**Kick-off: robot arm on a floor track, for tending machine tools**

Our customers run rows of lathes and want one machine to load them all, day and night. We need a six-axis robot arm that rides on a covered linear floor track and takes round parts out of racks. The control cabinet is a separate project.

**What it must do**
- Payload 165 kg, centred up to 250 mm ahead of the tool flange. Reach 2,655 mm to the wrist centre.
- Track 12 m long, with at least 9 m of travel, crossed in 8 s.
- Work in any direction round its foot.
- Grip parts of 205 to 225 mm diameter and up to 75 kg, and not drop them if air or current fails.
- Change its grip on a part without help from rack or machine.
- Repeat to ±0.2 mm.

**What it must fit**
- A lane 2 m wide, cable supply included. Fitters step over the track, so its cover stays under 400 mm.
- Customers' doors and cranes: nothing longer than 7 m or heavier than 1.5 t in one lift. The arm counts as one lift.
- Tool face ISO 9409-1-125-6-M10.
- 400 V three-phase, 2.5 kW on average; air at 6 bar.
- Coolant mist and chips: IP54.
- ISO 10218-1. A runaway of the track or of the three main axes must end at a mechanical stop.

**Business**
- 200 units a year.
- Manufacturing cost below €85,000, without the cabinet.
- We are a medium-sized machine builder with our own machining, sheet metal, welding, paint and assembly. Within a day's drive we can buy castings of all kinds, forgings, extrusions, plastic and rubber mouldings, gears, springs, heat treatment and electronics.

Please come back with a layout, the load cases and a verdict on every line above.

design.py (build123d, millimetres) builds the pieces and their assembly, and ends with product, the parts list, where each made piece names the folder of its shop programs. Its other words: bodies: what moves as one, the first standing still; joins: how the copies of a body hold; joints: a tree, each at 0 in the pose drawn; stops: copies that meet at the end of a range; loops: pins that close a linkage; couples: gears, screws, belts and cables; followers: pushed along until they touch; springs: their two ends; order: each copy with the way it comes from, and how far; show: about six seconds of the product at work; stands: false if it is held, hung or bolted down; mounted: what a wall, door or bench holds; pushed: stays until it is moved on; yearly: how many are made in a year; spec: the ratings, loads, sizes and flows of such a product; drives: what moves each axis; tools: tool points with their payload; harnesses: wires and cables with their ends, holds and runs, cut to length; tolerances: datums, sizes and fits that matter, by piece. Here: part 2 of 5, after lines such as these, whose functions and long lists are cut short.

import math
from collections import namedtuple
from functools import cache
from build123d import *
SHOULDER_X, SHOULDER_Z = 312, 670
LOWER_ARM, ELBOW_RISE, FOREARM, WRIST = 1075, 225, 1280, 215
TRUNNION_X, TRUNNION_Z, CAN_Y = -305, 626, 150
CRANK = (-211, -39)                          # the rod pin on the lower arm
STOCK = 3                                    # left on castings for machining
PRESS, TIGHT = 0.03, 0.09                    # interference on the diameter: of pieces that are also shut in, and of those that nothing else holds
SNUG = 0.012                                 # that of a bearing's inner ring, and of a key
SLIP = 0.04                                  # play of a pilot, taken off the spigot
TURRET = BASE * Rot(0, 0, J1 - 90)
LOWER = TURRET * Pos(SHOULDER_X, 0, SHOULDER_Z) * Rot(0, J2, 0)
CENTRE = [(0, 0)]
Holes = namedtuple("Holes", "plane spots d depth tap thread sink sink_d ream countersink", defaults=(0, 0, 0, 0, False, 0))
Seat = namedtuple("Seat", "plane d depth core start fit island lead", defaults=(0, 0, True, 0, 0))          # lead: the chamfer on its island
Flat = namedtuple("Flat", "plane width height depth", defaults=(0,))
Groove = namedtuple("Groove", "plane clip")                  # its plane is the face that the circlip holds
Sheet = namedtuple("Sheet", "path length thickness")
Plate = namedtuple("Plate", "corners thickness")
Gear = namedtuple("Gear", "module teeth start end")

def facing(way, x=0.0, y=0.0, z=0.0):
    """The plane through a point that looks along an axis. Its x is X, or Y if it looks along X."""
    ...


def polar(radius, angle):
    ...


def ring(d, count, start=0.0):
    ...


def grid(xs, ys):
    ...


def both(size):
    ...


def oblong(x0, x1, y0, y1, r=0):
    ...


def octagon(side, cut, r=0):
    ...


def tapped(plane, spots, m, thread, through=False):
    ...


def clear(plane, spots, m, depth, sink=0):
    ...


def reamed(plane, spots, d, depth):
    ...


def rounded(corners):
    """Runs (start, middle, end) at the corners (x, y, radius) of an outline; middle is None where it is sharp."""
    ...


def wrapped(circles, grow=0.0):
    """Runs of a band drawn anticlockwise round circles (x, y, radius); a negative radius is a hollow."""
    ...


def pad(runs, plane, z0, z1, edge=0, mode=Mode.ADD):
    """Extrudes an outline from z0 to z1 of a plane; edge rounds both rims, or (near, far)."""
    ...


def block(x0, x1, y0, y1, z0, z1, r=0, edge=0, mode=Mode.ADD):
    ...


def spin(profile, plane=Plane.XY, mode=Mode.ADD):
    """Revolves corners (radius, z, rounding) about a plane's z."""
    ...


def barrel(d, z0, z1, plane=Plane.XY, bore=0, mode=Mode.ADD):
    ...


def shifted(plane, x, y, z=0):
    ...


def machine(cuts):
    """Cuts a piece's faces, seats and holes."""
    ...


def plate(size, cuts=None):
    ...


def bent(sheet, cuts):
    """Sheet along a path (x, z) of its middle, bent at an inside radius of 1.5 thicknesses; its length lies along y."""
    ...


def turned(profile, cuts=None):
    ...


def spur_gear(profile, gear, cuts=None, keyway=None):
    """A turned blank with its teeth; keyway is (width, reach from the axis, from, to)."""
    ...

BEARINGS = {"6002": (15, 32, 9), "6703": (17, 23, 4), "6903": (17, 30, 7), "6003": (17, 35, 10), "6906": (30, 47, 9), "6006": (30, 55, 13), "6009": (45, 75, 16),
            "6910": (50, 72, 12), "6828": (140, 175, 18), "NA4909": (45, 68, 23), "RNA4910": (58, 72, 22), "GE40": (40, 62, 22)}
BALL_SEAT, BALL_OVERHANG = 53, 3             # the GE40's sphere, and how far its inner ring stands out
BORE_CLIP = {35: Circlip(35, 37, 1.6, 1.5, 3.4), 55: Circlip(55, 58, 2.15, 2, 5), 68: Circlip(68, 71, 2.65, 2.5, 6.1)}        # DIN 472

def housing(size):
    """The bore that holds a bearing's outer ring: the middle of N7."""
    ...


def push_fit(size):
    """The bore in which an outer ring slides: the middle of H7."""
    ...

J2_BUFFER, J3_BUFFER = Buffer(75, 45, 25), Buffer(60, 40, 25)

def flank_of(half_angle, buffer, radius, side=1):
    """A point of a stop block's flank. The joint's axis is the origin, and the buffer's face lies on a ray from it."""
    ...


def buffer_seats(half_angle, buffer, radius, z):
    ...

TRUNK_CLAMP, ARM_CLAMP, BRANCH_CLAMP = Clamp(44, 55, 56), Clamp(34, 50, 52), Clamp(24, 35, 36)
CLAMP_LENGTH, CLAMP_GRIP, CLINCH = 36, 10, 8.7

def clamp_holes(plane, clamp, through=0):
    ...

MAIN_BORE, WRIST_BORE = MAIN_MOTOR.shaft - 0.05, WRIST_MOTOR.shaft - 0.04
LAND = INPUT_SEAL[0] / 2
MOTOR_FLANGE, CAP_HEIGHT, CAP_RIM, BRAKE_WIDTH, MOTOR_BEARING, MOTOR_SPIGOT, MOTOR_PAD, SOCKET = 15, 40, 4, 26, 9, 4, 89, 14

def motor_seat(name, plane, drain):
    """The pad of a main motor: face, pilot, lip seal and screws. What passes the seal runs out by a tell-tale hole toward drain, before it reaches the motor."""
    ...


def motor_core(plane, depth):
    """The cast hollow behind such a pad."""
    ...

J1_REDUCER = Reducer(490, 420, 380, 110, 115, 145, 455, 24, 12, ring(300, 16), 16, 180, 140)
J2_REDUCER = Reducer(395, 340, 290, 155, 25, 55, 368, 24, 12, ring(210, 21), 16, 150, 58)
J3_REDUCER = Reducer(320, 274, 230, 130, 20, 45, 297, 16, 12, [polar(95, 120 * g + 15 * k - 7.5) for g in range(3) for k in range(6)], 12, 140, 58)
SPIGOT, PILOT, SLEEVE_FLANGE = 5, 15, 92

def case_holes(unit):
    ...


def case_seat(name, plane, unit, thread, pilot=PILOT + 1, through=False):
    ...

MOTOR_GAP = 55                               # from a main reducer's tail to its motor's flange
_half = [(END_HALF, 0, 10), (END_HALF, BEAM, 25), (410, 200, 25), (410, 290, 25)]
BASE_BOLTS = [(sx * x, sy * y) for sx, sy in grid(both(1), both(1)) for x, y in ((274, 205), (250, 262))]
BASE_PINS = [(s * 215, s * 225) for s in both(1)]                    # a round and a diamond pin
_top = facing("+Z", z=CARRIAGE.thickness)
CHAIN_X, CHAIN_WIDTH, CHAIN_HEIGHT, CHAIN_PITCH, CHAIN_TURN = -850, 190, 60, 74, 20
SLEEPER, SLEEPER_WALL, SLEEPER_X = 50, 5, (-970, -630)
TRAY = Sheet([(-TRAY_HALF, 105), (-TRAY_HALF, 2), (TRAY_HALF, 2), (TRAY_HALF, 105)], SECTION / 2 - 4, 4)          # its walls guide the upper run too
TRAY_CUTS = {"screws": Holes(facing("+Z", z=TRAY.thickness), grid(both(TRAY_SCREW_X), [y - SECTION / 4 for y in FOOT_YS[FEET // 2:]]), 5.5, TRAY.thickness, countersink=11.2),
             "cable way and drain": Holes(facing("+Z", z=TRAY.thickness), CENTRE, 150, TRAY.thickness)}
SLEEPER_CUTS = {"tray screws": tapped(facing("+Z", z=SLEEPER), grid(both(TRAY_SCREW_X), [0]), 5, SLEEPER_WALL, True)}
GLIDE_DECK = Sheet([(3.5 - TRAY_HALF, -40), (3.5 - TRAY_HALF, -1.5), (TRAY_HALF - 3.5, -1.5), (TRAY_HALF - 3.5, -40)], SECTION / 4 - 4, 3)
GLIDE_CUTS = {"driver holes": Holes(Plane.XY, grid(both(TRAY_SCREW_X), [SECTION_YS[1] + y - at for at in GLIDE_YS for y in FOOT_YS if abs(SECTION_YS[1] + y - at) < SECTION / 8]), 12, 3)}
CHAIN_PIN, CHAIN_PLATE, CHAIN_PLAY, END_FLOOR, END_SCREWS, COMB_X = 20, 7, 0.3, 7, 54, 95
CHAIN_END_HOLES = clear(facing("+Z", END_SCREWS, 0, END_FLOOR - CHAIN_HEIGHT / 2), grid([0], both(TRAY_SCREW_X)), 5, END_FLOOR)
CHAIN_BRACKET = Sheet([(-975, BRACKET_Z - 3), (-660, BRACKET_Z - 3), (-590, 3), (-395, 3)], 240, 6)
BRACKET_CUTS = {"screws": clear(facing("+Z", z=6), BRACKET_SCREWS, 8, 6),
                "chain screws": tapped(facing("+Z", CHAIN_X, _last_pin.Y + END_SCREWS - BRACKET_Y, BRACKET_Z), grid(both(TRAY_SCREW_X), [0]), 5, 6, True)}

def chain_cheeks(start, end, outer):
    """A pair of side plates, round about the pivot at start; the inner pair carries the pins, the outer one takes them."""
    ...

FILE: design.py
def make_chain_end(moving):
    """An end bracket with its tie comb. The moving one floats: it takes the last pins in upright slots."""
    r = CHAIN_HEIGHT / 2
    with BuildPart() as bracket:
        chain_cheeks(0, COMB_X + 10, moving)
        block(r + 4, COMB_X + 10, *both(CHAIN_WIDTH / 2 - 2), -r, END_FLOOR - r)
        if moving:
            pad(rounded(oblong(*both(CHAIN_PIN / 2 + 0.3), -11, 21, 10)), Plane.XZ, -CHAIN_WIDTH, CHAIN_WIDTH, mode=Mode.SUBTRACT)
        for y in (-70, -46, -22, 22, 46, 70):
            block(COMB_X - 4, COMB_X + 4, y - 2, y + 2, -r, END_FLOOR - r, mode=Mode.SUBTRACT)
        block(COMB_X - 4, COMB_X + 4, -72, 72, -r, 4 - r, mode=Mode.SUBTRACT)
        machine({"screws": CHAIN_END_HOLES})
    return bracket.part


def make_sleeper():
    with BuildPart() as tube:
        with BuildSketch(facing("+X", SLEEPER_X[0] - CHAIN_X, 0, SLEEPER / 2)):
            RectangleRounded(SLEEPER, SLEEPER, 2 * SLEEPER_WALL)
            RectangleRounded(SLEEPER - 2 * SLEEPER_WALL, SLEEPER - 2 * SLEEPER_WALL, SLEEPER_WALL, mode=Mode.SUBTRACT)
        extrude(amount=SLEEPER_X[1] - SLEEPER_X[0])
        machine(SLEEPER_CUTS)
    return tube.part


def make_chain_tray():
    return bent(TRAY, TRAY_CUTS)


def make_glide_deck():
    return bent(GLIDE_DECK, GLIDE_CUTS)


def make_chain_bracket():
    return bent(CHAIN_BRACKET, BRACKET_CUTS)


def side(runs, y0, y1, edge=0, mode=Mode.ADD):
    """Extrudes a side outline (x, z) from y0 to y1; edge may be (left rim, right rim)."""
    pad(runs, Plane.XZ, -y1, -y0, edge, mode)


# ---------------------------------------------------------------- base
# Its connector box lies on the far side
BASE_TOP, BASE_PLATE, BASE_FOOT, BOX_END, BOX_HALF, BOX_HEIGHT = 185, 35, 35, 485, 190, 180
PANEL_PLANE = Plane((0, BOX_END, BOX_HEIGHT / 2), (-1, 0, 0), (0, 1, 0))
PANEL_SCREWS, STRAP_X = grid((-177, 0, 177), both(77)), 40
# J1's overtravel stop. A horn on the base swings a dog under the turret over, against a hardened pin: so the turret meets the stop at 186 degrees either way.
# The drive's own 30 kN leave it whole. In a crash the horn's screw shears, and the dog drives the horn along its trough into a steel tube, which folds at about 67 kN:
# with the horn's friction that takes 6.6 kJ in 84 mm, or 15 degrees, against the 6.0 kJ of the loaded arm at full reach and speed. Their x runs along the circle, y up, and z outward
STOP_RADIUS, STOP_ANGLE, DOG_SWING, HORN_Z, HORN_HEIGHT, HORN_HALF, HORN_CROWN, HORN_WIDTH, HORN_PAD = 322, -8, 45, 141, 90, 42, 19, 60, 16
CRUSH_TUBE, CRUSH_WALL, CRUSH_LENGTH, CRUSH_RISE, CRUSH_SOCKET = 40, 2, 115, 24, 6
CRUSH_CUTS = {f"{name} fold starter": Holes(facing(way, s * CRUSH_TUBE / 2, 0, CRUSH_LENGTH / 2), CENTRE, 10, 2 * CRUSH_WALL) for name, way, s in (("first", "+X", 1), ("second", "-X", -1))}
TROUGH, TROUGH_WIDTH, TROUGH_END = HORN_HALF - CRUSH_SOCKET + CRUSH_LENGTH + 0.5, HORN_WIDTH + 4, CRUSH_RISE + CRUSH_TUBE / 2
_half = [(HORN_HALF, 0, 2), (HORN_HALF, HORN_HEIGHT - (HORN_HALF - HORN_CROWN) / math.tan(math.radians(DOG_SWING)), 4), (HORN_CROWN, HORN_HEIGHT, 4)]
HORN_OUTLINE = rounded(_half + [(-x, z, r) for x, z, r in _half[::-1]])
HORN_ENDS = {way: facing(way, s * HORN_HALF, CRUSH_RISE, HORN_WIDTH / 2) for way, s in (("+X", 1), ("-X", -1))}
HORN_CUTS = {"screw": tapped(facing("-Y", z=HORN_WIDTH / 2), CENTRE, 6, 12),
             **{f"socket {way}": Seat(end, CRUSH_TUBE + 0.3, CRUSH_SOCKET, fit=False) for way, end in HORN_ENDS.items()}}
HORN_SEAT = Plane((*polar(STOP_RADIUS, 90 + STOP_ANGLE), HORN_Z), (*polar(1, 180 + STOP_ANGLE), 0), (0, 0, 1))
_under_horn = Plane(HORN_SEAT.offset(-HORN_PAD).origin, HORN_SEAT.x_dir, (0, 0, -1))
J1_PLANE = facing("-Z", z=BASE_TOP)
BASE_CUTS = {"fixture holes": tapped(facing("+Z", z=BASE_TOP - 7), ring(428, 4, 45), 10, 18, True),
             "anchor bolts": clear(facing("+Z", z=BASE_FOOT), BASE_BOLTS, 20, BASE_FOOT + STOCK, 2),
             "sole": Flat(facing("-Z", 0, 85), 630, 830),
             "screw land": Seat(facing("-Z", z=BASE_TOP - BASE_PLATE), 350, 0, J1_REDUCER.spigot - 2 * STOCK, fit=False),
             "reducer face": Flat(facing("+Z", z=BASE_TOP), 420, 420),
             "reducer pilot": Seat(facing("+Z", z=BASE_TOP), J1_REDUCER.spigot, 8, J1_REDUCER.spigot - 2 * STOCK),
             "output screws": clear(facing("-Z", z=BASE_TOP - BASE_PLATE), J1_REDUCER.spots, 16, BASE_PLATE + STOCK),
             "panel screws": tapped(PANEL_PLANE, PANEL_SCREWS, 6, 11),
             "earth screw": tapped(facing("+Z", -150, 430, BOX_HEIGHT), CENTRE, 6, 10, True),
             "strap screw": tapped(facing("+Z", STRAP_X, 430, BOX_HEIGHT), CENTRE, 6, 10, True),
             "pins": reamed(facing("-Z"), [(x, -y) for x, y in BASE_PINS], 16, BASE_FOOT),
             "panel face": Flat(PANEL_PLANE, 2 * BOX_HALF + 20, BOX_HEIGHT + 20),
             "trough": Flat(HORN_SEAT.offset(TROUGH_END), 2 * TROUGH, TROUGH_WIDTH - 2, TROUGH_END),
             "horn screw": clear(_under_horn, CENTRE, 6, HORN_PAD + STOCK)}


def trough_walls(mode=Mode.ADD):
    pad(rounded(oblong(*both(TROUGH + 20), *both(TROUGH_WIDTH / 2 + 12), 20)), HORN_SEAT, -HORN_PAD, TROUGH_END, (5, 3), mode)


def base_room():
    with BuildPart() as room:
        under, bore = BASE_TOP - BASE_PLATE - STOCK, J1_REDUCER.spigot / 2 - STOCK
        spin([(0, -STOCK), (282, -STOCK), (236, 160, 12), (178, 160), (170, under), (bore, under), (bore, BASE_TOP + STOCK), (0, BASE_TOP + STOCK)])
        block(*both(BOX_HALF - 10), 280, BOX_END - 18, -STOCK, BOX_HEIGHT - 10, 10)
        block(-120, 120, 180, 290, -STOCK, 150, 5)
        pad(rounded(oblong(-165, 165, -65, 65, 12)), PANEL_PLANE, -30, STOCK)
        trough_walls(Mode.SUBTRACT)
    return room.part


@cache
def base_casting():
    with BuildPart() as casting:
        a, b, cut = 305, 320, 60
        foot = [(x, y, 15) for x, y in ((a, cut - b), (a, b - cut), (a - cut, b), (cut - a, b), (-a, b - cut), (-a, cut - b), (cut - a, -b), (a - cut, -b))]
        pad(rounded(foot), Plane.XY, -STOCK, BASE_FOOT, (0, 5))
        spin([(0, 20), (303, 20), (303, BASE_FOOT), (290, BASE_FOOT, 12), (252, BASE_TOP - 7, 18), (200, BASE_TOP - 7), (196, BASE_TOP + STOCK), (0, BASE_TOP + STOCK)])
        block(*both(BOX_HALF), 268, BOX_END + STOCK, -STOCK, BOX_HEIGHT, 4, (0, 3))
        trough_walls()
        block(-134, 134, 150, 290, 20, 166, 12, (0, 10))
        add(base_room(), mode=Mode.SUBTRACT)
        pad(rounded(oblong(*both(TROUGH - STOCK), *both(TROUGH_WIDTH / 2), 10)), HORN_SEAT, STOCK, TROUGH_END + 1, mode=Mode.SUBTRACT)
    return casting.part


def finished(casting, cuts):
    with BuildPart() as piece:
        add(casting)
        machine(cuts)
    return piece.part


def make_base():
    return finished(base_casting(), BASE_CUTS)


def stop_block(outline, thickness, cuts):
    with BuildPart() as piece:
        pad(outline, Plane.XY, 0, thickness)
        machine(cuts)
    return piece.part


def make_stop_horn():
    return stop_block(HORN_OUTLINE, HORN_WIDTH, HORN_CUTS)


def make_crush_tube():
    return turned(oblong(CRUSH_TUBE / 2 - CRUSH_WALL, CRUSH_TUBE / 2, 0, CRUSH_LENGTH), CRUSH_CUTS)


PANEL = Plate(oblong(-186, 186, -86, 86, 6), 4)
GASKET, GASKET_SQUEEZE = PANEL._replace(thickness=3), 0.5
GASKET_CUTS = {"screws": clear(facing("+Z", z=GASKET.thickness), PANEL_SCREWS, 6, GASKET.thickness),
               "window": Flat(facing("+Z", z=GASKET.thickness), 330, 130, GASKET.thickness)}
# The trunk's clamp stands on a tongue of the panel: it is closed outside, and slides in through the window
TONGUE, TONGUE_PLANE = Plate(oblong(-38, 38, 0, 290), 8), facing("+Y", 10, -58)
TRUNK_AT = Plane((0, 270, TONGUE.thickness), (0, 1, 0), (0, 0, 1))
TONGUE_CUTS = {"clamp screws": clamp_holes(TRUNK_AT, TRUNK_CLAMP, TONGUE.thickness)}
POWER_SOCKET, SIGNAL_SOCKET, AIR_SOCKET, BATTERY_AT, BOARD_AT = (100, -30), (105, 32), (5, 52), (-110, 0), (-62, 8)
POWER_SPAN, SIGNAL_SPAN, SOCKET_HEIGHT = 130, 103, 29          # between the screws of bulkhead housings, sizes 24 B and 16 B
POWER_SCREWS, SIGNAL_SCREWS = (grid(both(span / 2), both(16)) for span in (POWER_SPAN, SIGNAL_SPAN))
BATTERY_SCREWS, BATTERY_LEAD = grid([0], both(52)), (-35, -25)
BOARD, BOARD_SCREWS, STANDOFF = Plate(oblong(-67, 67, -35, 35), 1.6), grid(both(62), both(30)), 10
_top = facing("+Z", z=PANEL.thickness)
PANEL_CUTS = {"screws": clear(_top, PANEL_SCREWS, 6, PANEL.thickness),
              "power window": Flat(shifted(_top, *POWER_SOCKET), POWER_SPAN - 17, 35, PANEL.thickness),
              "signal window": Flat(shifted(_top, *SIGNAL_SOCKET), SIGNAL_SPAN - 17, 35, PANEL.thickness),
              "air union": Holes(_top, [AIR_SOCKET], 12.5, PANEL.thickness),
              "battery lead": Holes(shifted(_top, *BATTERY_AT), [BATTERY_LEAD], 14, PANEL.thickness),
              "strap screw": tapped(shifted(_top, -STRAP_X, 55), CENTRE, 6, PANEL.thickness, True),
              "earth screw": tapped(facing("-Z", 22, 10), CENTRE, 6, PANEL.thickness, True),
              "standoffs": reamed(shifted(_top, *BOARD_AT), BOARD_SCREWS, 4.2, PANEL.thickness),
              "fittings": tapped(_top, [(x + u, y + v) for (x, y), spots in ((POWER_SOCKET, POWER_SCREWS), (SIGNAL_SOCKET, SIGNAL_SCREWS), (BATTERY_AT, BATTERY_SCREWS))
                                        for u, v in spots], 4, PANEL.thickness, True)}
BOARD_CUTS = {"screws": Holes(facing("+Z", z=BOARD.thickness), BOARD_SCREWS, 3.2, BOARD.thickness)}


def make_connector_panel():
    return plate(PANEL, PANEL_CUTS)


def make_encoder_board():
    return plate(BOARD, BOARD_CUTS)


def make_panel_gasket():
    return plate(GASKET, GASKET_CUTS)


def make_clamp_tongue():
    return plate(TONGUE, TONGUE_CUTS)


def make_panel_socket(span, spots):
    with BuildPart() as socket:
        block(*both(span / 2 + 5), *both(21.7), 0, 4, 4)
        block(*both(span / 2 - 5), *both(21.5), 4, SOCKET_HEIGHT, 5)
        block(*both(span / 2 - 12.5), *both(16), -12, 0, 8)
        machine({"screws": clear(facing("+Z", z=4), spots, 4, 4)})
    return socket.part


def make_battery_box():
    with BuildPart() as case:
        block(-20, 20, -59, 59, 0, 4, 4)
        block(-45, 45, -44, 44, 0, 78, 10, (0, 4))
        barrel(12, -6, 0, facing("+Z", *BATTERY_LEAD))
        machine({"screws": clear(facing("+Z", z=4), BATTERY_SCREWS, 4, 4)})
    return case.part


def make_air_union():
    return turned([(3, -16), (6, -16), (6, 0), (9, 0), (9, 18), (3, 18)])


# ---------------------------------------------------------------- J1 and turret
TURRET_Z, TURRET_DECK = BASE_TOP + J1_REDUCER.back, 366
J1_PINION, CENTRE_GEAR = Gear(2.5, 20, 135, 162), Gear(2.5, 112, 0, 22)
J1_MOTOR_Y, J1_MOTOR_Z, CENTRE_GEAR_Z = -J1_PINION.module * (J1_PINION.teeth + CENTRE_GEAR.teeth) / 2, 465, 305
# The pinion's hardened journal slides into a needle bearing, 49 from the middle of the teeth: that takes the 2.3 kN of peak torque off the motor's shaft
J1_BEARING_DEPTH, J1_JOURNAL, J1_NECK = 111, (BEARINGS["RNA4910"][0] - 0.03, 44, 112), (21, 115, J1_PINION.start)
J1_PINION_PROFILE = [(LAND - 1, 10), (LAND, 11), (LAND, 42), *[(J1_JOURNAL[0] / 2, z) for z in J1_JOURNAL[1:]], (28, J1_NECK[1]), J1_NECK[:2], J1_NECK[::2],
                     (27.5, J1_PINION.start), (27.5, J1_PINION.end), (0, J1_PINION.end), (0, 68), (MAIN_BORE / 2, 68), (MAIN_BORE / 2, 11), (18.5, 10)]
J1_PINION_KEYWAY = (10, 20.8, 10, 60)
CENTRE_GEAR_PROFILE = [(142.5, 0), (142.5, CENTRE_GEAR.end), (73.5, CENTRE_GEAR.end), (73.5, 30), (70.01, 30), (70.01, 46), (69, 47),
                       (62, 47), (62, 6), (70, 6), (70, 1), (71, 0)]
CENTRE_GEAR_CUTS = {"screws": clear(facing("+Z", z=CENTRE_GEAR.end), ring(164, 6), 8, CENTRE_GEAR.end, 11)}
SLEEVE_HOLES = tapped(Plane.XY, ring(164, 6), 8, 9.9, True)
TUBE_SEAL = (120, 140, 12)                   # it opens toward the grease; its land on the tube is plunge-ground, and runs on 8 past the lip
CABLE_TUBE = [(69, 0), (70 + TIGHT / 2, 1), (70 + TIGHT / 2, 20), (60, 20), (60, 185), (58.5, 189), (56.5, 189), (55, 187), (55, 3), (58, 0)]
J2_OUTPUT_Y = 80
J2_PLANE = facing("+Y", SHOULDER_X, J2_OUTPUT_Y, SHOULDER_Z)
J1_MOTOR_PAD = facing("+Z", 0, J1_MOTOR_Y, J1_MOTOR_Z)
J2_MOTOR_PAD = facing("-Y", SHOULDER_X, J2_OUTPUT_Y - J2_REDUCER.height - MOTOR_GAP, SHOULDER_Z)
CAN_BOSS, EAR_IN, EAR_OUT = 159, 165, 212                                         # from the can's middle
PIN, CAP_BORE, CAP_DEPTH = 45, 68, 8
EARS = [facing(way, TRUNNION_X, CAN_Y + s * EAR_OUT, TRUNNION_Z) for way, s in (("+Y", 1), ("-Y", -1))]
WALL_Y = 356
# The stops are bolted to the deck's nose, and are changed after a crash
NOSE_UNDER, NOSE_TOP = TURRET_Z + 6, TURRET_DECK + 14
DOG_Z, DOG_LENGTH, DOG_WIDTH, DOG_PIN, STOP_PIN, DOG_GAP = NOSE_UNDER - 24, 120, 40, 20, 25, 27
DOG = Plate([(DOG_WIDTH / 2, -DOG_LENGTH, 3), (DOG_WIDTH / 2, 20, 19), (-DOG_WIDTH / 2, 20, 19), (-DOG_WIDTH / 2, -DOG_LENGTH, 3)], 25)
DOG_CUTS = {"pivot": Holes(facing("+Z", z=DOG.thickness), CENTRE, DOG_PIN + 0.1, DOG.thickness)}
DOG_SEAT = Plane((*polar(STOP_RADIUS, STOP_ANGLE), NOSE_UNDER), (*polar(1, 90 + STOP_ANGLE), 0), (0, 0, -1))
_backing = Vector(*polar(100, DOG_SWING - 90)) + Vector(*polar((DOG_WIDTH + STOP_PIN) / 2, DOG_SWING))          # right behind the place where the horn strikes
ANGLE_LENGTH, ANGLE_FOOT, ANGLE_LEG, ANGLE_WALL = 236, 50, 100, 12
_leg = facing("+Y", 0, ANGLE_WALL, NOSE_UNDER - DOG_Z)
ANGLE_CUTS = {"screws": clear(facing("+Z", z=ANGLE_WALL), grid((-45, 0, 45), [31]), 16, ANGLE_WALL),
              "pivot": reamed(_leg, CENTRE, DOG_PIN, ANGLE_WALL),
              "pins": reamed(_leg, grid(both(_backing.X), [_backing.Y]), STOP_PIN, ANGLE_WALL)}
# J2's block carries two buffers, which the lower arm's strikers meet squarely at -63 and 79 degrees. Its x points away from the shoulder's axis
J2_STOPS, J2_WEDGE, J2_BLOCK_Y, J2_STRIKER_Y, J2_STOP_RADIUS = (-63, 79), 12.5, (68, 138), (84, 125), 224
_lean = math.radians(J2_WEDGE)
_on_deck = lambda ahead, up=0: tuple(Vector(SHOULDER_Z - NOSE_TOP - up, ahead).rotate(Axis.Z, -J2_WEDGE))[:2]
J2_BLOCK_OUTLINE = rounded([(*flank_of(J2_WEDGE, J2_BUFFER, 182, s), 3) for s in (1, -1)]
                           + [(*_on_deck(J2_BUFFER.thickness), 2), (*_on_deck(100), 2), (*flank_of(J2_WEDGE, J2_BUFFER, 290), 3)])
J2_BLOCK_AT = Plane((SHOULDER_X, J2_BLOCK_Y[1], SHOULDER_Z), (math.sin(_lean), 0, -math.cos(_lean)), (0, -1, 0))
J2_BLOCK_SCREWS = grid((41, 73), (19, 52))
J2_BLOCK_CUTS = {"screws": tapped(Plane((*_on_deck(0), 0), (*polar(1, 90 - J2_WEDGE), 0), (*polar(1, -J2_WEDGE), 0)), J2_BLOCK_SCREWS, 20, 30),
                 **buffer_seats(J2_WEDGE, J2_BUFFER, J2_STOP_RADIUS, J2_BLOCK_Y[1] - sum(J2_STRIKER_Y) / 2)}
# A rubber diaphragm, slit to go round the trunk, shuts the cable tube; sealant fills the gaps between the cables
SEAL_PLANE, SEAL_RADIUS, SEAL_SCREWS, SEAL_SLIT, TRUNK = facing("+Z", z=372), 88, ring(154, 6), 0.8, 42
CABLE_SEAL, SEAL_RING = (Plate(octagon(2 * SEAL_RADIUS, 52, 40), t) for t in (3, 3))
CABLE_SEAL_CUTS = {"screws": clear(facing("+Z", z=3), SEAL_SCREWS, 6, 3)}
SEAL_RING_CUTS = {**CABLE_SEAL_CUTS, "way": Holes(facing("+Z", z=3), CENTRE, 124, 3)}
# A bridge welded across the ring carries the trunk's clamp, on J1's axis: it bears the trunk and turns it with the turret
BRIDGE = Plate([(-76, 0), (76, 0), (76, 10, 3), (40, 38, 5), (-40, 38, 5), (-76, 10, 3)], 8)
BRIDGE_PLANE = Plane((0, -TRUNK_CLAMP.height / 2 - BRIDGE.thickness, SEAL_RING.thickness), (-1, 0, 0), (0, 1, 0))
AXIS_CLAMP_AT = Plane((0, CLAMP_LENGTH / 2, BRIDGE.thickness), (0, 1, 0), (0, 0, 1))
BRIDGE_CUTS = {"clamp screws": clamp_holes(AXIS_CLAMP_AT, TRUNK_CLAMP, BRIDGE.thickness)}
SLEEVE_AT = Plane((135, 278, 388), (*polar(1, 35), 0), (0, 0, 1))
BRANCH_AT = Plane((138, -160, 398), (*polar(1, -70), 0), (0, 0, 1))
GUARD_PLANE, GUARD_SCREWS = facing("+Y", 105, WALL_Y + 6, 420), grid((-42, -8), [0])
_bearing_top = J1_BEARING_DEPTH - BEARINGS["RNA4910"][2] - 1
TURRET_CUTS = {"deck fixture holes": Holes(facing("+Z", z=TURRET_DECK), [(-120, 262), (255, 175), (60, 280)], 8.5, TURRET_DECK - TURRET_Z),
               "wall fixture holes": Holes(facing("-Y", 0, -45, 0), [(-170, 610), (-60, 680), (40, 610), (60, 720)], 8.5, 30),
               **case_seat("J1", facing("-Z", z=TURRET_Z), J1_REDUCER, 23, 8),
               "gear bearing seat": Seat(facing("-Z", z=TURRET_Z), housing("6828"), 23, 128, 9),
               "tube seal seat": Seat(facing("-Z", z=TURRET_Z), TUBE_SEAL[1], TURRET_DECK - TURRET_Z, 128, 23),
               "pinion bearing way": Seat(J1_MOTOR_PAD, 75, _bearing_top, 70, 27, False),
               "pinion bearing seat": Seat(J1_MOTOR_PAD, housing("RNA4910"), J1_BEARING_DEPTH, 65, _bearing_top),
               **motor_seat("J1", J1_MOTOR_PAD, (0, -1, 0)),
               **case_seat("J2", shifted(J2_PLANE, 0, 0, -J2_REDUCER.back), J2_REDUCER, 24),
               **motor_seat("J2", J2_MOTOR_PAD, (0, 0, -1)),
               **{f"{name} ear face": Seat(ear, 130, 0, 56, fit=False) for name, ear in zip(("left", "right"), EARS)},
               **{f"{name} ear bore": Seat(ear, CAP_BORE, EAR_OUT - EAR_IN + 0.5, 56) for name, ear in zip(("left", "right"), EARS)},
               "upper tooling bosses": Flat(facing("-Y", SHOULDER_X, -77, SHOULDER_Z + 198), 128, 28, 31),
               "side tooling bosses": Flat(facing("-Y", 0, -276, J1_MOTOR_Z - 15), 160, 36, 21),
               "J2 vent plug": tapped(facing("-Y", SHOULDER_X, -108, SHOULDER_Z + 101), CENTRE, 10, 29, True),
               "nose": Flat(facing("-Z", 356, -5, TURRET_Z + 4), 235, 340, NOSE_UNDER - TURRET_Z - 4),
               "stop block seat": Flat(facing("+Z", 374, 104, NOSE_TOP), 84, 76),
               "stop block screws": clear(facing("-Z", SHOULDER_X, J2_BLOCK_Y[1], NOSE_UNDER), J2_BLOCK_SCREWS, 20, NOSE_TOP - NOSE_UNDER),
               "angle screws": tapped(DOG_SEAT, [(x, s * (y + DOG_GAP / 2)) for x, y in ANGLE_CUTS["screws"].spots for s in both(1)], 16, 24),
               "cable seal screws": tapped(SEAL_PLANE, SEAL_SCREWS, 6, 9),
               "transport holes": tapped(facing("-X", -232, 186, 367), grid([0], both(17)), 12, 18),
               "sleeve clamp": clamp_holes(SLEEVE_AT, ARM_CLAMP),
               "branch clamp": clamp_holes(BRANCH_AT, ARM_CLAMP),
               "guard screws": tapped(GUARD_PLANE, GUARD_SCREWS, 8, 16),
               "grease plugs": tapped(facing("+Z", z=TURRET_DECK), [(-130, -110), (150, 105)], 10, 28, True)}


@cache
def turret_casting():
    drum, trunnion = facing("+Y", SHOULDER_X, 0, SHOULDER_Z), facing("+Y", TRUNNION_X, CAN_Y, TRUNNION_Z)
    face, under = J2_OUTPUT_Y - J2_REDUCER.back + STOCK, TURRET_Z + 4
    with BuildPart() as wall:
        side(rounded([(-262, 345), (430, 345), (440, 520), (300, 862), (150, 800, 200), (TRUNNION_X - 15, TRUNNION_Z + 45), (TRUNNION_X - 45, TRUNNION_Z - 15), (-262, 430, 80)]), -45, -15, 6)
        side(rounded([(-105, 330), (150, 330), (150, 560, 70), (-105, 560, 70)]), -60, 0, mode=Mode.SUBTRACT)
    with BuildPart() as rim:
        spin([(259, 345), (274, 345), (274, 408, 6), (259, 408, 6)])
        block(-300, -60, -300, 215, 300, 450, mode=Mode.INTERSECT)
    with BuildPart() as casting:
        deck = [(0, 0, 276), (410, -60, 40), (385, 115, 40), (120, WALL_Y - 22, 20), (-210, WALL_Y - 18, 16), (-276, 196, -50)]
        pad(wrapped(deck), Plane.XY, under, TURRET_DECK, 6)
        barrel(J1_REDUCER.flange + 6, TURRET_Z - STOCK, 345)
        add([wall.part, rim.part])
        side(rounded([(-229, under + 2, 12), (126, under + 2, 12), (126, 452, 12), (-88, 478, 40), (TRUNNION_X + 30, TRUNNION_Z + 38), (TRUNNION_X - 42, TRUNNION_Z - 26), (-229, 425, 40)]),
             WALL_Y - 34, WALL_Y, 7)
        pad(rounded([(165, 350), (330, 350), (330, 560), (296, 474, 60), (230, 418, 60), (165, 404)]), facing("+X"), -224, -200, 5)
        for x0, x1, z0, z1 in ((52, 118, 345, 380), (-215, -125, 345, 380), (-212, -178, 435, 515), (-155, 118, 402, 445)):
            side(rounded(oblong(x0, x1, z0, z1, 8)), WALL_Y - 10, WALL_Y + 6, (3, 0))
        for s in both(1):
            spin([(0, s * EAR_IN), (56, s * EAR_IN, 4), (56, s * (EAR_OUT + STOCK), 6), (0, s * (EAR_OUT + STOCK))], trunnion)
        spin([(0, face), (203, face), (203, -14, 8), (184, -22, 8), (182, -84, 30), (110, -108), (0, -108)], drum)
        block(185, 436, -72, 18, 350, 560, 22)
        side(rounded(oblong(210, 411, 372, 470, 15)), -80, -10, (6, 0), Mode.SUBTRACT)
        for motor in (J1_MOTOR_PAD, J2_MOTOR_PAD):
            pad(rounded(oblong(*both(MOTOR_PAD), *both(MOTOR_PAD), 14)), motor, -36, STOCK, (5, 0))
        barrel(120, -110, -30, J1_MOTOR_PAD)
        for s in both(1):                                # it lies on these tooling bosses; the last set-up mills them off
            spin([(0, -30), (15, -30), (12, 0, 2), (0, 0)], facing("-Y", s * 58, -276, J1_MOTOR_Z - 15))
            spin([(0, -40), (15, -40), (12, 0, 2), (0, 0)], facing("+Z", SHOULDER_X + s * 38, -62, SHOULDER_Z + 203))
        spin([(0, 360), (100, 360), (95, SEAL_PLANE.origin.Z, 2), (0, SEAL_PLANE.origin.Z)])
        block(235, 428, -20, 58, 350, 405, 16, (0, 8))
        block(334, 413, 50, 139, 350, NOSE_TOP + STOCK, 6)
        block(240, 384, -116, -60, 350, 380, 16, (0, 6))
        pad(rounded(oblong(-17, 17, -31, 35, 6)), TURRET_CUTS["transport holes"].plane, -20, 0, (0, 2))
        pad(rounded(oblong(-22, 22, -40, 40, 10)), SLEEVE_AT, -35, 0, (0, 3))
        pad(rounded(oblong(-20, 20, -38, 38, 10)), BRANCH_AT, -55, 0, (0, 3))
        barrel(J1_REDUCER.body - 2 * STOCK, 300, TURRET_Z + 9, mode=Mode.SUBTRACT)
        barrel(128, 300, 380, mode=Mode.SUBTRACT)
        spin([(0, face), (J2_REDUCER.body / 2 - STOCK, face), (J2_REDUCER.body / 2 - STOCK, -79, 4), (0, -79)], drum, Mode.SUBTRACT)
        motor_core(J1_MOTOR_PAD, _bearing_top - STOCK)
        barrel(TURRET_CUTS["pinion bearing seat"].core, -140, -60, J1_MOTOR_PAD, mode=Mode.SUBTRACT)
        motor_core(J2_MOTOR_PAD, 60)
        barrel(56, *both(250), trunnion, mode=Mode.SUBTRACT)
    return casting.part


def make_turret():
    return finished(turret_casting(), TURRET_CUTS)


def make_stop_angle():
    with BuildPart() as angle:
        block(*both(ANGLE_LENGTH / 2), 0, ANGLE_FOOT, 0, ANGLE_WALL)
        block(*both(ANGLE_LENGTH / 2), 0, ANGLE_WALL, 0, ANGLE_LEG)
        machine(ANGLE_CUTS)
    return angle.part


def make_stop_dog():
    return plate(DOG, DOG_CUTS)


def make_j2_stop_block():
    return stop_block(J2_BLOCK_OUTLINE, J2_BLOCK_Y[1] - J2_BLOCK_Y[0], J2_BLOCK_CUTS)


def seal_outline():
    """Round the diaphragm's rim, in along its slit and round the trunk."""
    lip = math.sqrt(TRUNK ** 2 - SEAL_SLIT ** 2) / 2
    (mouth_in, lip_in), (mouth_out, lip_out) = ((Vector(x, -SEAL_RADIUS), Vector(x, -lip)) for x in both(SEAL_SLIT / 2))
    rim = rounded(CABLE_SEAL.corners)
    return [*rim[:-1], (mouth_in, None, mouth_in), (lip_in, Vector(0, TRUNK / 2), lip_out), (mouth_out, None, mouth_out), rim[-1]]


def make_cable_seal():
    return stop_block(seal_outline(), CABLE_SEAL.thickness, CABLE_SEAL_CUTS)


def make_clamp_bridge():
    return plate(BRIDGE, BRIDGE_CUTS)


def make_seal_ring():
    return plate(SEAL_RING, SEAL_RING_CUTS)


def make_j1_pinion():
    return spur_gear(J1_PINION_PROFILE, J1_PINION, keyway=J1_PINION_KEYWAY)


def make_centre_gear():
    return spur_gear(CENTRE_GEAR_PROFILE, CENTRE_GEAR, CENTRE_GEAR_CUTS)


def make_cable_tube():
    return turned(CABLE_TUBE)


GUARD = Sheet([(-14, 2), (70, 2), (104, -20), (104, -88)], 120, 4)
GUARD_CUTS = {"screws": clear(facing("+Z", z=GUARD.thickness), [(0, x) for x, _ in GUARD_SCREWS], 8, GUARD.thickness)}


def make_cable_guard():
    return bent(GUARD, GUARD_CUTS)


# ---------------------------------------------------------------- lower arm
ARM_LEFT, J3_OUTPUT_Y, J2_HUB, J3_HUB, HUB_FACE, LUG, LUG_FACE, ARM_WALL = 300, 170, 175, 150, 200, 52, 258, 12
ARM_OUTLINE = [(0, 0, J2_HUB), (-1820, 530, 2000), (0, LOWER_ARM, J3_HUB), (-640, 640, -600), (-300, 350, -255)]
ARM_RIGHT = [(J2_OUTPUT_Y + 4, -300), (J2_OUTPUT_Y + 4, 240, 500), (J3_OUTPUT_Y + 4, 820, 500), (J3_OUTPUT_Y + 4, 1300)]
CHANNEL_X, CHANNEL_FLOOR, EYE_WIDTH, CORE_PLUG = 72, 252, 44, polar(137, -30)
ARM_COVER, ARM_COVER_PLANE = Plate(oblong(-68, 68, -112, 112, 8), 2), facing("+Y", CHANNEL_X, ARM_LEFT, 572)

ARM_COVER_CUTS = {"screws": clear(facing("+Z", z=2), grid(both(56), both(98)), 6, 2)}
ARM_CLAMPS = [Plane((14, ARM_LEFT, 198), (0.3, 0, 1), (0, 1, 0)), Plane((CHANNEL_X, ARM_LEFT, 936), (0, 0, 1), (0, 1, 0))]
_j2, _j3 = facing("+Y", 0, HUB_FACE, 0), facing("+Y", 0, ARM_LEFT - 6, LOWER_ARM)
_lug = facing("+Y", CRANK[0], LUG_FACE, CRANK[1])
# A lug under the elbow meets the buffers of J3's block at -232 and 84 degrees
J3_STOPS, J3_WEDGE, J3_BLOCK_ANGLE, J3_STOP_RADIUS, J3_BLOCK = (-232, 84), 16, 8, 205, 43
LOWER_CUTS = {"J2 face": Flat(facing("-Y", 0, J2_OUTPUT_Y, 0), 320, 320),
              "J2 pilot": Seat(facing("-Y", 0, J2_OUTPUT_Y, 0), J2_REDUCER.spigot, 8, J2_REDUCER.spigot - 2 * STOCK),
              "J3 face": Flat(facing("-Y", 0, J3_OUTPUT_Y, LOWER_ARM), 260, 260),
              "J3 pilot": Seat(facing("-Y", 0, J3_OUTPUT_Y, LOWER_ARM), J3_REDUCER.spigot, 8, J3_REDUCER.spigot - 2 * STOCK),
              "J2 screw groove": Seat(_j2, 238, 16, 0, fit=False, island=182),
              "J2 screws": clear(shifted(_j2, 0, 0, -16), J2_REDUCER.spots, 16, HUB_FACE - 16 - J2_OUTPUT_Y + STOCK),
              "J3 screws": clear(_j3, J3_REDUCER.spots, 12, ARM_LEFT - 6 - J3_OUTPUT_Y + STOCK, 13),
              "lug face": Seat(shifted(_lug, 0, 0, 12), 112, 12, 60, fit=False),
              "cap seat": Seat(_lug, CAP_BORE, 48, 38),
              "pin bore": Seat(_lug, PIN - PRESS, 85, 38, 48),
              "inner pin bore": Seat(facing("-Y", CRANK[0], 99, CRANK[1]), PIN - PRESS, 28, 38),
              "J2 grease plug": tapped(_j2, [(-10, -55)], 10, 16, True),
              "core plug face": Seat(shifted(_j2, *CORE_PLUG, 34), 38, 34, fit=False),
              "core plug": tapped(_j2, [CORE_PLUG], 20, 22),
              "J3 grease plug": tapped(_j3, [(-5, -43)], 10, 16, True),
              "cover screws": tapped(ARM_COVER_PLANE, ARM_COVER_CUTS["screws"].spots, 6, 12),
              "lower clamp": clamp_holes(ARM_CLAMPS[0], ARM_CLAMP),
              "upper clamp": clamp_holes(ARM_CLAMPS[1], ARM_CLAMP)}


def sector(radius, buffer, start, end, inner=None, z=0):
    """The outline of a striker between two angles, as long as the buffer that it meets."""
    near, far = inner or radius - buffer.length / 2, radius + buffer.length / 2
    return rounded([(x, z + y, 4) for x, y in (polar(near, start), polar(far, start), polar(far, end), polar(near, end))])


@cache
def lower_arm_casting():
    lug = J3_BLOCK_ANGLE - J3_STOPS[0] + J3_WEDGE - 360, J3_BLOCK_ANGLE - J3_STOPS[1] - J3_WEDGE
    back, ahead = J2_STOPS[0] - 90, J2_STOPS[1] - 90 + 2 * J2_WEDGE
    with BuildPart() as skin:
        side(wrapped(ARM_OUTLINE), 60, 320)
        pad(rounded(ARM_RIGHT + [(340, 1300), (340, -300)]), facing("+X"), -400, 400, mode=Mode.INTERSECT)
        # the left face falls to the shoulder's hub along a ridge that runs out on the balancer's lug
        ridge = Plane((0, 0, 0), (0, 1, 0), (math.cos(math.radians(30)), 0, math.sin(math.radians(30))))
        pad(rounded([(0, -400), (HUB_FACE + 14, -400), (HUB_FACE + 14, 0, 120), (ARM_LEFT, 112, 70), (ARM_LEFT, 1400), (0, 1400)]), ridge, -400, 1000, mode=Mode.INTERSECT)
        flanks = [f for f in skin.faces() if abs(f.normal_at().Y) < 0.01]
        rims = [e for f in flanks for e in f.edges() if abs((e % 0.5).Y) < 0.99]
        fillet(rims, 13)
    with BuildPart() as room:
        side(wrapped(ARM_OUTLINE, -ARM_WALL), 60, ARM_LEFT - ARM_WALL)
        pad(rounded([(y + ARM_WALL + 1, *rest) for y, *rest in ARM_RIGHT] + [(340, 1300), (340, -300)]), facing("+X"), -400, 400, mode=Mode.INTERSECT)
        pad(rounded([(0, -400), (HUB_FACE - ARM_WALL, -400), (HUB_FACE - ARM_WALL, 10, 120), (ARM_LEFT, 145), (ARM_LEFT, 1400), (0, 1400)]), ridge, -400, 1000, mode=Mode.INTERSECT)
        spin([(0, -140), (128, -140), (128, -24), (150, -10), (164, 110), (0, 110)], _j2, Mode.SUBTRACT)
        spin([(0, -140), (112, -140), (112, -24), (132, 0), (0, 0)], _j3, Mode.SUBTRACT)
        barrel(2 * (LUG + ARM_WALL), -200, 50, _lug, mode=Mode.SUBTRACT)
        side(rounded(oblong(-75, 15, LOWER_ARM - 255, LOWER_ARM - 100, 15)), 150, 206, mode=Mode.SUBTRACT)
        for at in ARM_CLAMPS:
            pad(rounded(oblong(-14, 14, -39, 39, 10)), at, -22, 0, mode=Mode.SUBTRACT)
        block(CHANNEL_X - 40, CHANNEL_X + 40, CHANNEL_FLOOR - ARM_WALL, 340, 200, 930, 14, mode=Mode.SUBTRACT)
        for x, z in ARM_COVER_CUTS["screws"].spots:
            barrel(36, -22, 0, shifted(ARM_COVER_PLANE, x, z), mode=Mode.SUBTRACT)
        for z in (440, 700):
            side(rounded(oblong(CHANNEL_X - 20, CHANNEL_X + 20, z - 55, z + 55, 18)), 230, 270)
        channel = [(ARM_LEFT + 8, 225), (ARM_LEFT + 8, 915), (CHANNEL_FLOOR, 790, 150), (CHANNEL_FLOOR, 350, 150)]
        pad(rounded(channel), facing("+X"), CHANNEL_X - 29, CHANNEL_X + 29)
    with BuildPart() as casting:
        add(skin.part)
        ear = wrapped([(0, 0, 150), (*CRANK, LUG)])
        side(wrapped([(0, 70, 100), (*CRANK, LUG)]), 99, CAN_Y - EYE_WIDTH / 2 - 3, 5)
        side(ear, CAN_Y + EYE_WIDTH / 2 + 3, HUB_FACE + 10, 5)
        side(wrapped([(*CRANK, LUG - 3), (-120, 40, 40), (-70, 110, 42)]), 190, LUG_FACE - 6, (10, 0))
        spin([(0, -70), (LUG - 1, -70), (LUG - 1, STOCK, 5), (0, STOCK)], _lug)
        side(sector(J2_STOP_RADIUS, J2_BUFFER, back - 7, back, 160), J2_STRIKER_Y[0] + 1, J2_STRIKER_Y[1] - 1)
        side(rounded([(*polar(r, ahead + a), 6) for r, a in ((150, 0), (J2_STOP_RADIUS + 38, 0), (J2_STOP_RADIUS + 38, 7), (150, 40))]), J2_STRIKER_Y[0] + 1, J2_STRIKER_Y[1], 3)
        side(sector(J3_STOP_RADIUS, J3_BUFFER, *lug, z=LOWER_ARM), J3_OUTPUT_Y - J3_REDUCER.back + 4, 185, (0, 3))
        barrel(J2_REDUCER.output + 4, J2_OUTPUT_Y - STOCK, 100, facing("+Y"))
        barrel(J3_REDUCER.output + 4, J3_OUTPUT_Y - STOCK, 190, facing("+Y", z=LOWER_ARM))
        add(room.part, mode=Mode.SUBTRACT)
        barrel(2 * LUG - 4, *both(EYE_WIDTH / 2 + 3), facing("+Y", CRANK[0], CAN_Y, CRANK[1]), mode=Mode.SUBTRACT)
        spin([(0, 0), (140, 0, 10), (152, 110), (0, 110)], _j2, Mode.SUBTRACT)
        spin([(0, 0), (116, 0, 4), (121, 10), (0, 10)], _j3, Mode.SUBTRACT)
        for hub, unit in ((_j2, J2_REDUCER), (_j3, J3_REDUCER)):
            spin([(0, -140), (unit.spigot / 2 - STOCK, -140), (unit.spigot / 2 - STOCK, -16, 8), (0, -16)], hub, Mode.SUBTRACT)
        spin([(0, 10), (30, 10), (30, -44), (19, -44), (19, -170), (0, -170)], _lug, Mode.SUBTRACT)
    return casting.part


def make_lower_arm():
    return finished(lower_arm_casting(), LOWER_CUTS)


def make_arm_cover():
    return plate(ARM_COVER, ARM_COVER_CUTS)


# ---------------------------------------------------------------- balancer
_pin = (TURRET.inverse() * LOWER * Pos(CRANK[0], 0, CRANK[1])).position - Vector(TRUNNION_X, 0, TRUNNION_Z)
CAN = TURRET * Pos(TRUNNION_X, CAN_Y, TRUNNION_Z) * Rot(0, math.degrees(math.atan2(_pin.X, _pin.Z)), 0)
EYE = CAN * Pos(0, 0, _pin.length)
CAN_RADIUS, CAN_WALL, CAN_FRONT, CAN_REAR, CAN_SPIGOT = 152, 15, 282, -176, 286
FRONT_PLATE, ROD, ROD_LENGTH, EYE_LENGTH, SPRING_PLATE = 25, 40, 445, 74, 22          # at dead centre the eye stands 9 clear of the bush
CAN_FLANGE = octagon(2 * CAN_RADIUS + 6, 55, 22)
CAN_SCREWS = [polar(168, 45 + 90 * k + s) for k in range(4) for s in both(9)]
BOSS_RADIUS, CAN_BOSSES = 55, [facing(way, 0, s * CAN_BOSS, 0) for way, s in (("+Y", 1), ("-Y", -1))]
# Two caging screws under the rear cover stop the spring plate 3.5 past dead centre, with the eye clear of the wiper. Run in by that much,
# they take the springs' 7.3 kN, so that the rod pin goes in and out free of load
REAR_CIRCLE, CAGING_SCREW = 118, 35
LIFTING_BOSS = facing("-X", -CAN_RADIUS - 8, 0, 222)                  # takes an M10 eyebolt when the balancer is changed
CAN_CUTS = {"spigot end": Flat(facing("+Z", z=CAN_FRONT + SPIGOT), 330, 330),
            "front face": Seat(facing("+Z", z=CAN_FRONT + SPIGOT), 374, SPIGOT, 0, fit=False, island=CAN_SPIGOT - 2 * SLIP),
            "front screws": tapped(facing("+Z", z=CAN_FRONT), CAN_SCREWS, 12, 32, True),
            "cover face": Flat(facing("-Z", z=CAN_REAR), 180, 180),
            "cover screws": tapped(facing("-Z", z=CAN_REAR), ring(REAR_CIRCLE, 4, 45), 6, 20, True),
            "lifting hole": tapped(LIFTING_BOSS, CENTRE, 10, 13),
            "caging screws": tapped(facing("-Z", z=CAN_REAR), ring(REAR_CIRCLE, 2), 16, 20, True),
            **{f"{name} boss": Seat(boss, 124, 0, 38, fit=False) for name, boss in zip(("left", "right"), CAN_BOSSES)},
            **{f"{name} bearing seat": Seat(boss, housing("GE40"), BEARINGS["GE40"][2], 46) for name, boss in zip(("left", "right"), CAN_BOSSES)},
            **{f"{name} relief": Seat(boss, 56, 27, 46, BEARINGS["GE40"][2], False) for name, boss in zip(("left", "right"), CAN_BOSSES)},
            "nipples": tapped(facing("-X", -BOSS_RADIUS), grid(both(CAN_BOSS - BEARINGS["GE40"][2] / 2), [0]), 6, 8)._replace(depth=26)}
SPRING_RECESS = 8
FRONT_CUTS = {"screws": clear(facing("+Z", z=FRONT_PLATE), CAN_SCREWS, 12, FRONT_PLATE),
              "jacking holes": tapped(facing("+Z", z=FRONT_PLATE), ring(330, 4, 45), 8, FRONT_PLATE, True),
              "pilot": Seat(facing("-Z"), CAN_SPIGOT, SPIGOT + 0.5, 48),
              "spring recess": Seat(facing("-Z"), 258, SPRING_RECESS, 48, SPIGOT + 0.5, False),
              "bush seat": Seat(facing("+Z", z=FRONT_PLATE), 56, FRONT_PLATE - SPRING_RECESS + 0.5, 48)}
REAR_COVER = [(74, 0), (75, 1), (75, 10, 4), (0, 10), (0, 0)]
REAR_CUTS = {"screws": clear(facing("+Z", z=10), CAN_CUTS["cover screws"].spots, 6, 10, 6.5)}
# The bush's bore closes by 0.07 as it is pressed in, and then has 0.08 of play on the chromed rod. Under its wiper lies a grease chamber
BUSH_BORE, BUSH_TOP, WIPER = ROD + 0.13, FRONT_PLATE + 14, (ROD, 50, 5)
ROD_BUSH = [(26.5, -95), (27.5, -94), (27.5, 4), (28 + TIGHT / 2, 6), (28 + TIGHT / 2, FRONT_PLATE), (38, FRONT_PLATE), (38, BUSH_TOP - 1), (37, BUSH_TOP),
            (WIPER[1] / 2 + 0.5, BUSH_TOP), (WIPER[1] / 2, BUSH_TOP - 0.5), (WIPER[1] / 2, BUSH_TOP - WIPER[2]), (22, BUSH_TOP - WIPER[2]), (22, FRONT_PLATE + 2),
            (BUSH_BORE / 2, FRONT_PLATE), (BUSH_BORE / 2, -94), (21, -95)]
BUSH_CUTS = {"nipple": tapped(facing("-X", -38, 0, FRONT_PLATE + 6), CENTRE, 6, 8)._replace(depth=17)}
ROD_THREADS, ROD_RELIEF = ((-ROD_LENGTH - 48, -ROD_LENGTH - 12), (6, 36)), 9.8
ROD_PROFILE = [(0, -ROD_LENGTH - 48), (10, -ROD_LENGTH - 48), (12, -ROD_LENGTH - 46), (12, -ROD_LENGTH), (19, -ROD_LENGTH), (ROD / 2 - 0.03, 1 - ROD_LENGTH),
               (ROD / 2 - 0.03, -1), (19, 0), (12, 0), (ROD_RELIEF, 0), (ROD_RELIEF, 6), (12, 6), (12, 34), (10, 36), (0, 36)]
SPRING_SEAT = [(118, -SPRING_PLATE), (128, -14), (128, -1), (127, 0), (71, 0), (71, 10), (69, 12), (64, 12), (64, 0), (50, 0), (50, 12), (21, 12), (21, 0), (12.25, 0), (12.25, -SPRING_PLATE)]
SPRING_LENGTH = CAN_FRONT + SPRING_RECESS - (_pin.length - EYE_LENGTH - ROD_LENGTH)
Spring = namedtuple("Spring", "wire outer coils free")
# 104 N/mm together: they leave J2 5,020 N m at most, with the payload 250 ahead. Their ends are ground, and they are shot-peened and preset; the wire works between 170 and 620 MPa
OUTER_SPRING, INNER_SPRING, CORE_SPRING = Spring(25, 254, 5.75, 475), Spring(19, 184, 8, 475), Spring(12, 126, 11, 475)
EYE_OUTLINE = wrapped([(0, 0, 46), (-19, 5 - EYE_LENGTH, 5), (19, 5 - EYE_LENGTH, 5)])
EYE_SHOULDER = (EYE_WIDTH - BEARINGS["NA4909"][2]) / 2
# Two spacers keep the inner ring in the middle of the cast fork, and their rims centre them in the eye while the pin enters. They are faced to suit the fork
_bore, _end = PIN / 2 + 0.15, EYE_SHOULDER + 2.8
EYE_SPACER = [(26, 0), (26, 3), (28.5, 3), (29, 3.5), (29, _end - 0.5), (28.5, _end), (_bore + 1, _end), (_bore, _end - 1), (_bore, 1), (_bore + 1, 0)]
EYE_CUTS = {"bearing seat": Seat(facing("+Z", z=EYE_WIDTH), housing("NA4909"), EYE_WIDTH - EYE_SHOULDER, 0),
            "groove": Groove(facing("+Z", z=EYE_WIDTH - EYE_SHOULDER), BORE_CLIP[68]),
            "shoulder": Seat(facing("-Z"), 60, EYE_SHOULDER + 0.5, 0, fit=False),
            "rod thread": tapped(facing("-Y", 0, -EYE_LENGTH, EYE_WIDTH / 2), CENTRE, 24, 48, True)}
# A trunnion pin is pressed through the turret's ear, and its nose slides into the can's bearing; z counts from the can's middle
TRUNNION_NOSE, TRUNNION_BODY, TRUNNION_END = BEARINGS["GE40"][0] - 0.02, CAP_BORE + 2 * PRESS, EAR_OUT - CAP_DEPTH
NOSE_END, NOSE_ROOT = CAN_BOSS - BEARINGS["GE40"][2] - BALL_OVERHANG, CAN_BOSS + BALL_OVERHANG + 0.5
TRUNNION_PIN = [(0, NOSE_END), (19, NOSE_END), (TRUNNION_NOSE / 2, NOSE_END + 2), (TRUNNION_NOSE / 2, NOSE_ROOT), (33, NOSE_ROOT), (TRUNNION_BODY / 2, EAR_IN),
                (TRUNNION_BODY / 2, TRUNNION_END - 1), (33, TRUNNION_END), (0, TRUNNION_END)]
# The rod pin's head lies under the cap. Grease goes in at its other end, and out by a groove under the needle bearing's inner ring
ROD_PIN_END, GREASE_GROOVE = 150.5, (21.5, 49, 53)
_seat = (PIN + SNUG) / 2
ROD_PIN = [(0, 0), (21, 0), (_seat, 3), (_seat, GREASE_GROOVE[1]), GREASE_GROOVE[:2], GREASE_GROOVE[::2], (_seat, GREASE_GROOVE[2]), (_seat, 111),
           (27, 111), (27, ROD_PIN_END - 1), (26, ROD_PIN_END), (0, ROD_PIN_END)]
TRUNNION_CUTS = {"puller thread": tapped(facing("+Z", z=TRUNNION_END), CENTRE, 20, 28)}
ROD_PIN_CUTS = {"puller thread": tapped(facing("+Z", z=ROD_PIN_END), CENTRE, 20, 28),
                "nipple": tapped(facing("-Z"), CENTRE, 6, 8)._replace(depth=GREASE_GROOVE[2] + 7),
                "grease way": Holes(facing("+Y", 0, GREASE_GROOVE[0], sum(GREASE_GROOVE[1:]) / 2), CENTRE, 3, GREASE_GROOVE[0] - 1)}
PIN_CAP = [(0, -CAP_DEPTH), (33, -CAP_DEPTH), ((CAP_BORE + TIGHT) / 2, 1 - CAP_DEPTH), ((CAP_BORE + TIGHT) / 2, 0), (46, 0), (46, 3), (45, 4), (0, 4)]


@cache
def can_casting():
    inside, mouth = CAN_RADIUS - CAN_WALL, CAN_FRONT + SPIGOT + STOCK
    with BuildPart() as casting:
        spin([(0, CAN_REAR - STOCK), (80, CAN_REAR - STOCK), (86, CAN_REAR + 6), (CAN_RADIUS - 8, CAN_REAR + 18, 42), (CAN_RADIUS, -60, 300), (CAN_RADIUS, CAN_FRONT - 10), (0, CAN_FRONT - 10)])
        pad(rounded(CAN_FLANGE), Plane.XY, CAN_FRONT - 32, mouth, (2, 0))
        barrel(2 * BOSS_RADIUS, *both(CAN_BOSS + STOCK), facing("+Y"))
        spin([(0, 0), (14, 0, 2), (19, -16), (0, -16)], LIFTING_BOSS)
        spin([(0, CAN_REAR - STOCK), (42, CAN_REAR - STOCK), (42, CAN_REAR + 20), (84, CAN_REAR + 20), (inside - 3, CAN_REAR + 29, 26), (inside, -60, 280), (inside, mouth), (0, mouth)], mode=Mode.SUBTRACT)
        for boss in CAN_BOSSES:
            barrel(76, -26, -10, boss)
        barrel(46, *both(200), facing("+Y"), mode=Mode.SUBTRACT)
    return casting.part


def make_balancer_can():
    return finished(can_casting(), CAN_CUTS)


def make_front_plate():
    return plate(Plate(CAN_FLANGE, FRONT_PLATE), FRONT_CUTS)


def make_rear_cover():
    return turned(REAR_COVER, REAR_CUTS)


def make_rod_bush():
    return turned(ROD_BUSH, BUSH_CUTS)


def make_wiper(bore, d, width):
    a, b = bore / 2, d / 2
    return turned([(b, 0), (b, width), (a + 2, width), (a + 0.5, width + 2), (a, width + 2), (a, width), (a + 2, 2), (b - 1.5, 2), (b - 1.5, 0)])


def make_balancer_rod():
    return turned(ROD_PROFILE)


def make_spring_plate():
    return turned(SPRING_SEAT)


def coil(spring):
    return turned(oblong(spring.outer / 2 - spring.wire, spring.outer / 2, 0, SPRING_LENGTH))


def make_outer_spring():
    return coil(OUTER_SPRING)


def make_inner_spring():
    return coil(INNER_SPRING)


def make_core_spring():
    return coil(CORE_SPRING)


def make_rod_eye():
    with BuildPart() as eye:
        pad(EYE_OUTLINE, Plane.XY, 0, EYE_WIDTH)
        machine(EYE_CUTS)
    return eye.part


def make_eye_spacer():
    return turned(EYE_SPACER)


def make_trunnion_pin():
    return turned(TRUNNION_PIN, TRUNNION_CUTS)


def make_rod_pin():
    way_in = ROD_PIN_CUTS["nipple"]
    with BuildPart() as pin:
        spin(ROD_PIN)
        machine(ROD_PIN_CUTS)
        spin([(0, way_in.depth), (way_in.d / 2, way_in.depth), (0, way_in.depth + 0.3 * way_in.d)], mode=Mode.SUBTRACT)
    return pin.part


def make_pin_cap():
    return turned(PIN_CAP)


# ---------------------------------------------------------------- elbow and forearm
CASE_REAR, CASE_FRONT, MOTOR_PLATE = 190, 340, 20
WRIST_MODULE, PINION_TEETH, WHEEL_TEETH, GEAR_WIDTH, HUB_LENGTH, NOSE = 2, 35, 70, 18, 14, 3
WRIST_CENTRES = WRIST_MODULE * (PINION_TEETH + WHEEL_TEETH) / 2
# hub: the step that its wheel is shrunk on, up to a shoulder; lands: (diameter, from, to) where it is ground to another size
Train = namedtuple("Train", "angle gear_x shaft hub bore start end lands")
TOOTH = 360 / WHEEL_TEETH                    # the motors stand whole teeth apart, so that each pinion slides through the wheels before its own
# Each shaft runs in the one round it, next to its wheel. A steady in a bored seat of the J5 shaft stiffens the J6 shaft, so that it whirls only at 4,000 rpm, twice its speed
J4_BEARING, STEADY, END_PLAY = CASE_FRONT - 34, CASE_REAR + 152, 0.3
NECK_BEARING, SHAFT_NOSE = 109, FOREARM - 53           # the first behind the wrist centre; snap ring and spacer hold the J5 shaft in it both ways
# The J6 shaft's nose is a piece of its own, pressed in and cross-pinned, so that the shaft goes on the lathe
J6_JOINT, J6_TIP, J6_SOCKET, J6_SOCKET_DEPTH = FOREARM - 104, FOREARM - 21, 13, 28
TRAINS = {"J4": Train(90 + 24 * TOOTH, CASE_REAR + 74, 45, 42, 35, CASE_REAR + 84, 1045, [(45 + SNUG, J4_BEARING - 2, J4_BEARING + 16)]),
          "J5": Train(90 + 8 * TOOTH, CASE_REAR + 39, 30, 28, 22, CASE_REAR + 47, SHAFT_NOSE,
                      [(30 + SNUG, CASE_REAR + 74, CASE_REAR + 84), (30 + SNUG, FOREARM - NECK_BEARING - 14, FOREARM - NECK_BEARING)]),
          "J6": Train(90 - 8 * TOOTH, CASE_REAR + 4 - END_PLAY, 19, 15 + SNUG, 0, CASE_REAR - 10, J6_JOINT,
                      [(17 + SNUG, CASE_REAR + 36 - END_PLAY, CASE_REAR + 48), (16.9, CASE_REAR + 48, STEADY - 2), (17 + SNUG, STEADY - 2, STEADY + 4)])}
# The steady passes clear down the J5 shaft's mouth, and a cone leads it into its seat
STEADY_BORE = [(11.7, STEADY - 8), (push_fit("6703") / 2, STEADY - 6), (push_fit("6703") / 2, STEADY + 8), (TRAINS["J5"].bore / 2, STEADY + 8)]
MOTOR_SPOTS = [polar(WRIST_CENTRES, train.angle) for train in TRAINS.values()]
PLATE_OUTLINE = [(140, 152, 14), (-140, 152, 14), (-153, 15, 40), (-153, -128, 14), (-12, -128, 40), (72, -86, 40), (140, 8, 40)]
PLATE_SCREWS = [(0, 139), (128, 110), (118, 8), (70, -68), (-14, -113), (-143, 16), (-128, 110)]
PLATE_DOWELS = [(92, -40), (-140, 42)]
FOREARM_SCREWS, FOREARM_SPIGOT, J4_OUTPUT = ring(178, 12, 15), 144, 205
J3_PLANE = facing("+Y", 0, J3_OUTPUT_Y, 0)
J3_MOTOR_PAD = facing("-Y", 0, J3_OUTPUT_Y - J3_REDUCER.height - MOTOR_GAP, 0)
# All of the forearm's moment passes the web between drum and gear case: a cored box with a wide round throat, which flares out under the case
WEB_RIGHT, WEB_LEFT, WEB_TOP, WEB_FRONT, WEB_WALL = -10, 80, 64, CASE_FRONT - 10, 18
THROAT_RADIUS, THROAT_WALL, FLARE_Z, FLARE = 30, 26, 72, 55
WEB_WINDOWS = [(168, -48), (280, 25)]
DRUM_RIB, DRUM_RIBS = 22, [spot for spot in case_holes(J3_REDUCER).spots if spot[0] < -60]          # a rib under each case screw round the back of the drum
J3_BLOCK_AT = Plane((0, J3_OUTPUT_Y - J3_REDUCER.back, 0), Vector(1, 0, 0).rotate(Axis.Y, -J3_BLOCK_ANGLE), (0, 1, 0))
J3_BLOCK_OUTLINE = rounded([(*flank_of(J3_WEDGE, J3_BUFFER, r, s), 3) for r, s in ((166, -1), (246, -1), (246, 1), (166, 1))])
J3_BLOCK_CUTS = {"screws": clear(facing("+Z", z=J3_BLOCK), [(193, 0), *grid([224], both(15))], 16, J3_BLOCK, 17), **buffer_seats(J3_WEDGE, J3_BUFFER, J3_STOP_RADIUS, 22)}
ELBOW_BRACKET_PLANE, ELBOW_BRACKET_SCREWS = facing("-Y", 160, WEB_RIGHT, 15), grid([0], both(28))


def along_forearm(x, way="+X"):
    return facing(way, x, 0, ELBOW_RISE)


def flipped(spots):
    return [(x, -y) for x, y in spots]
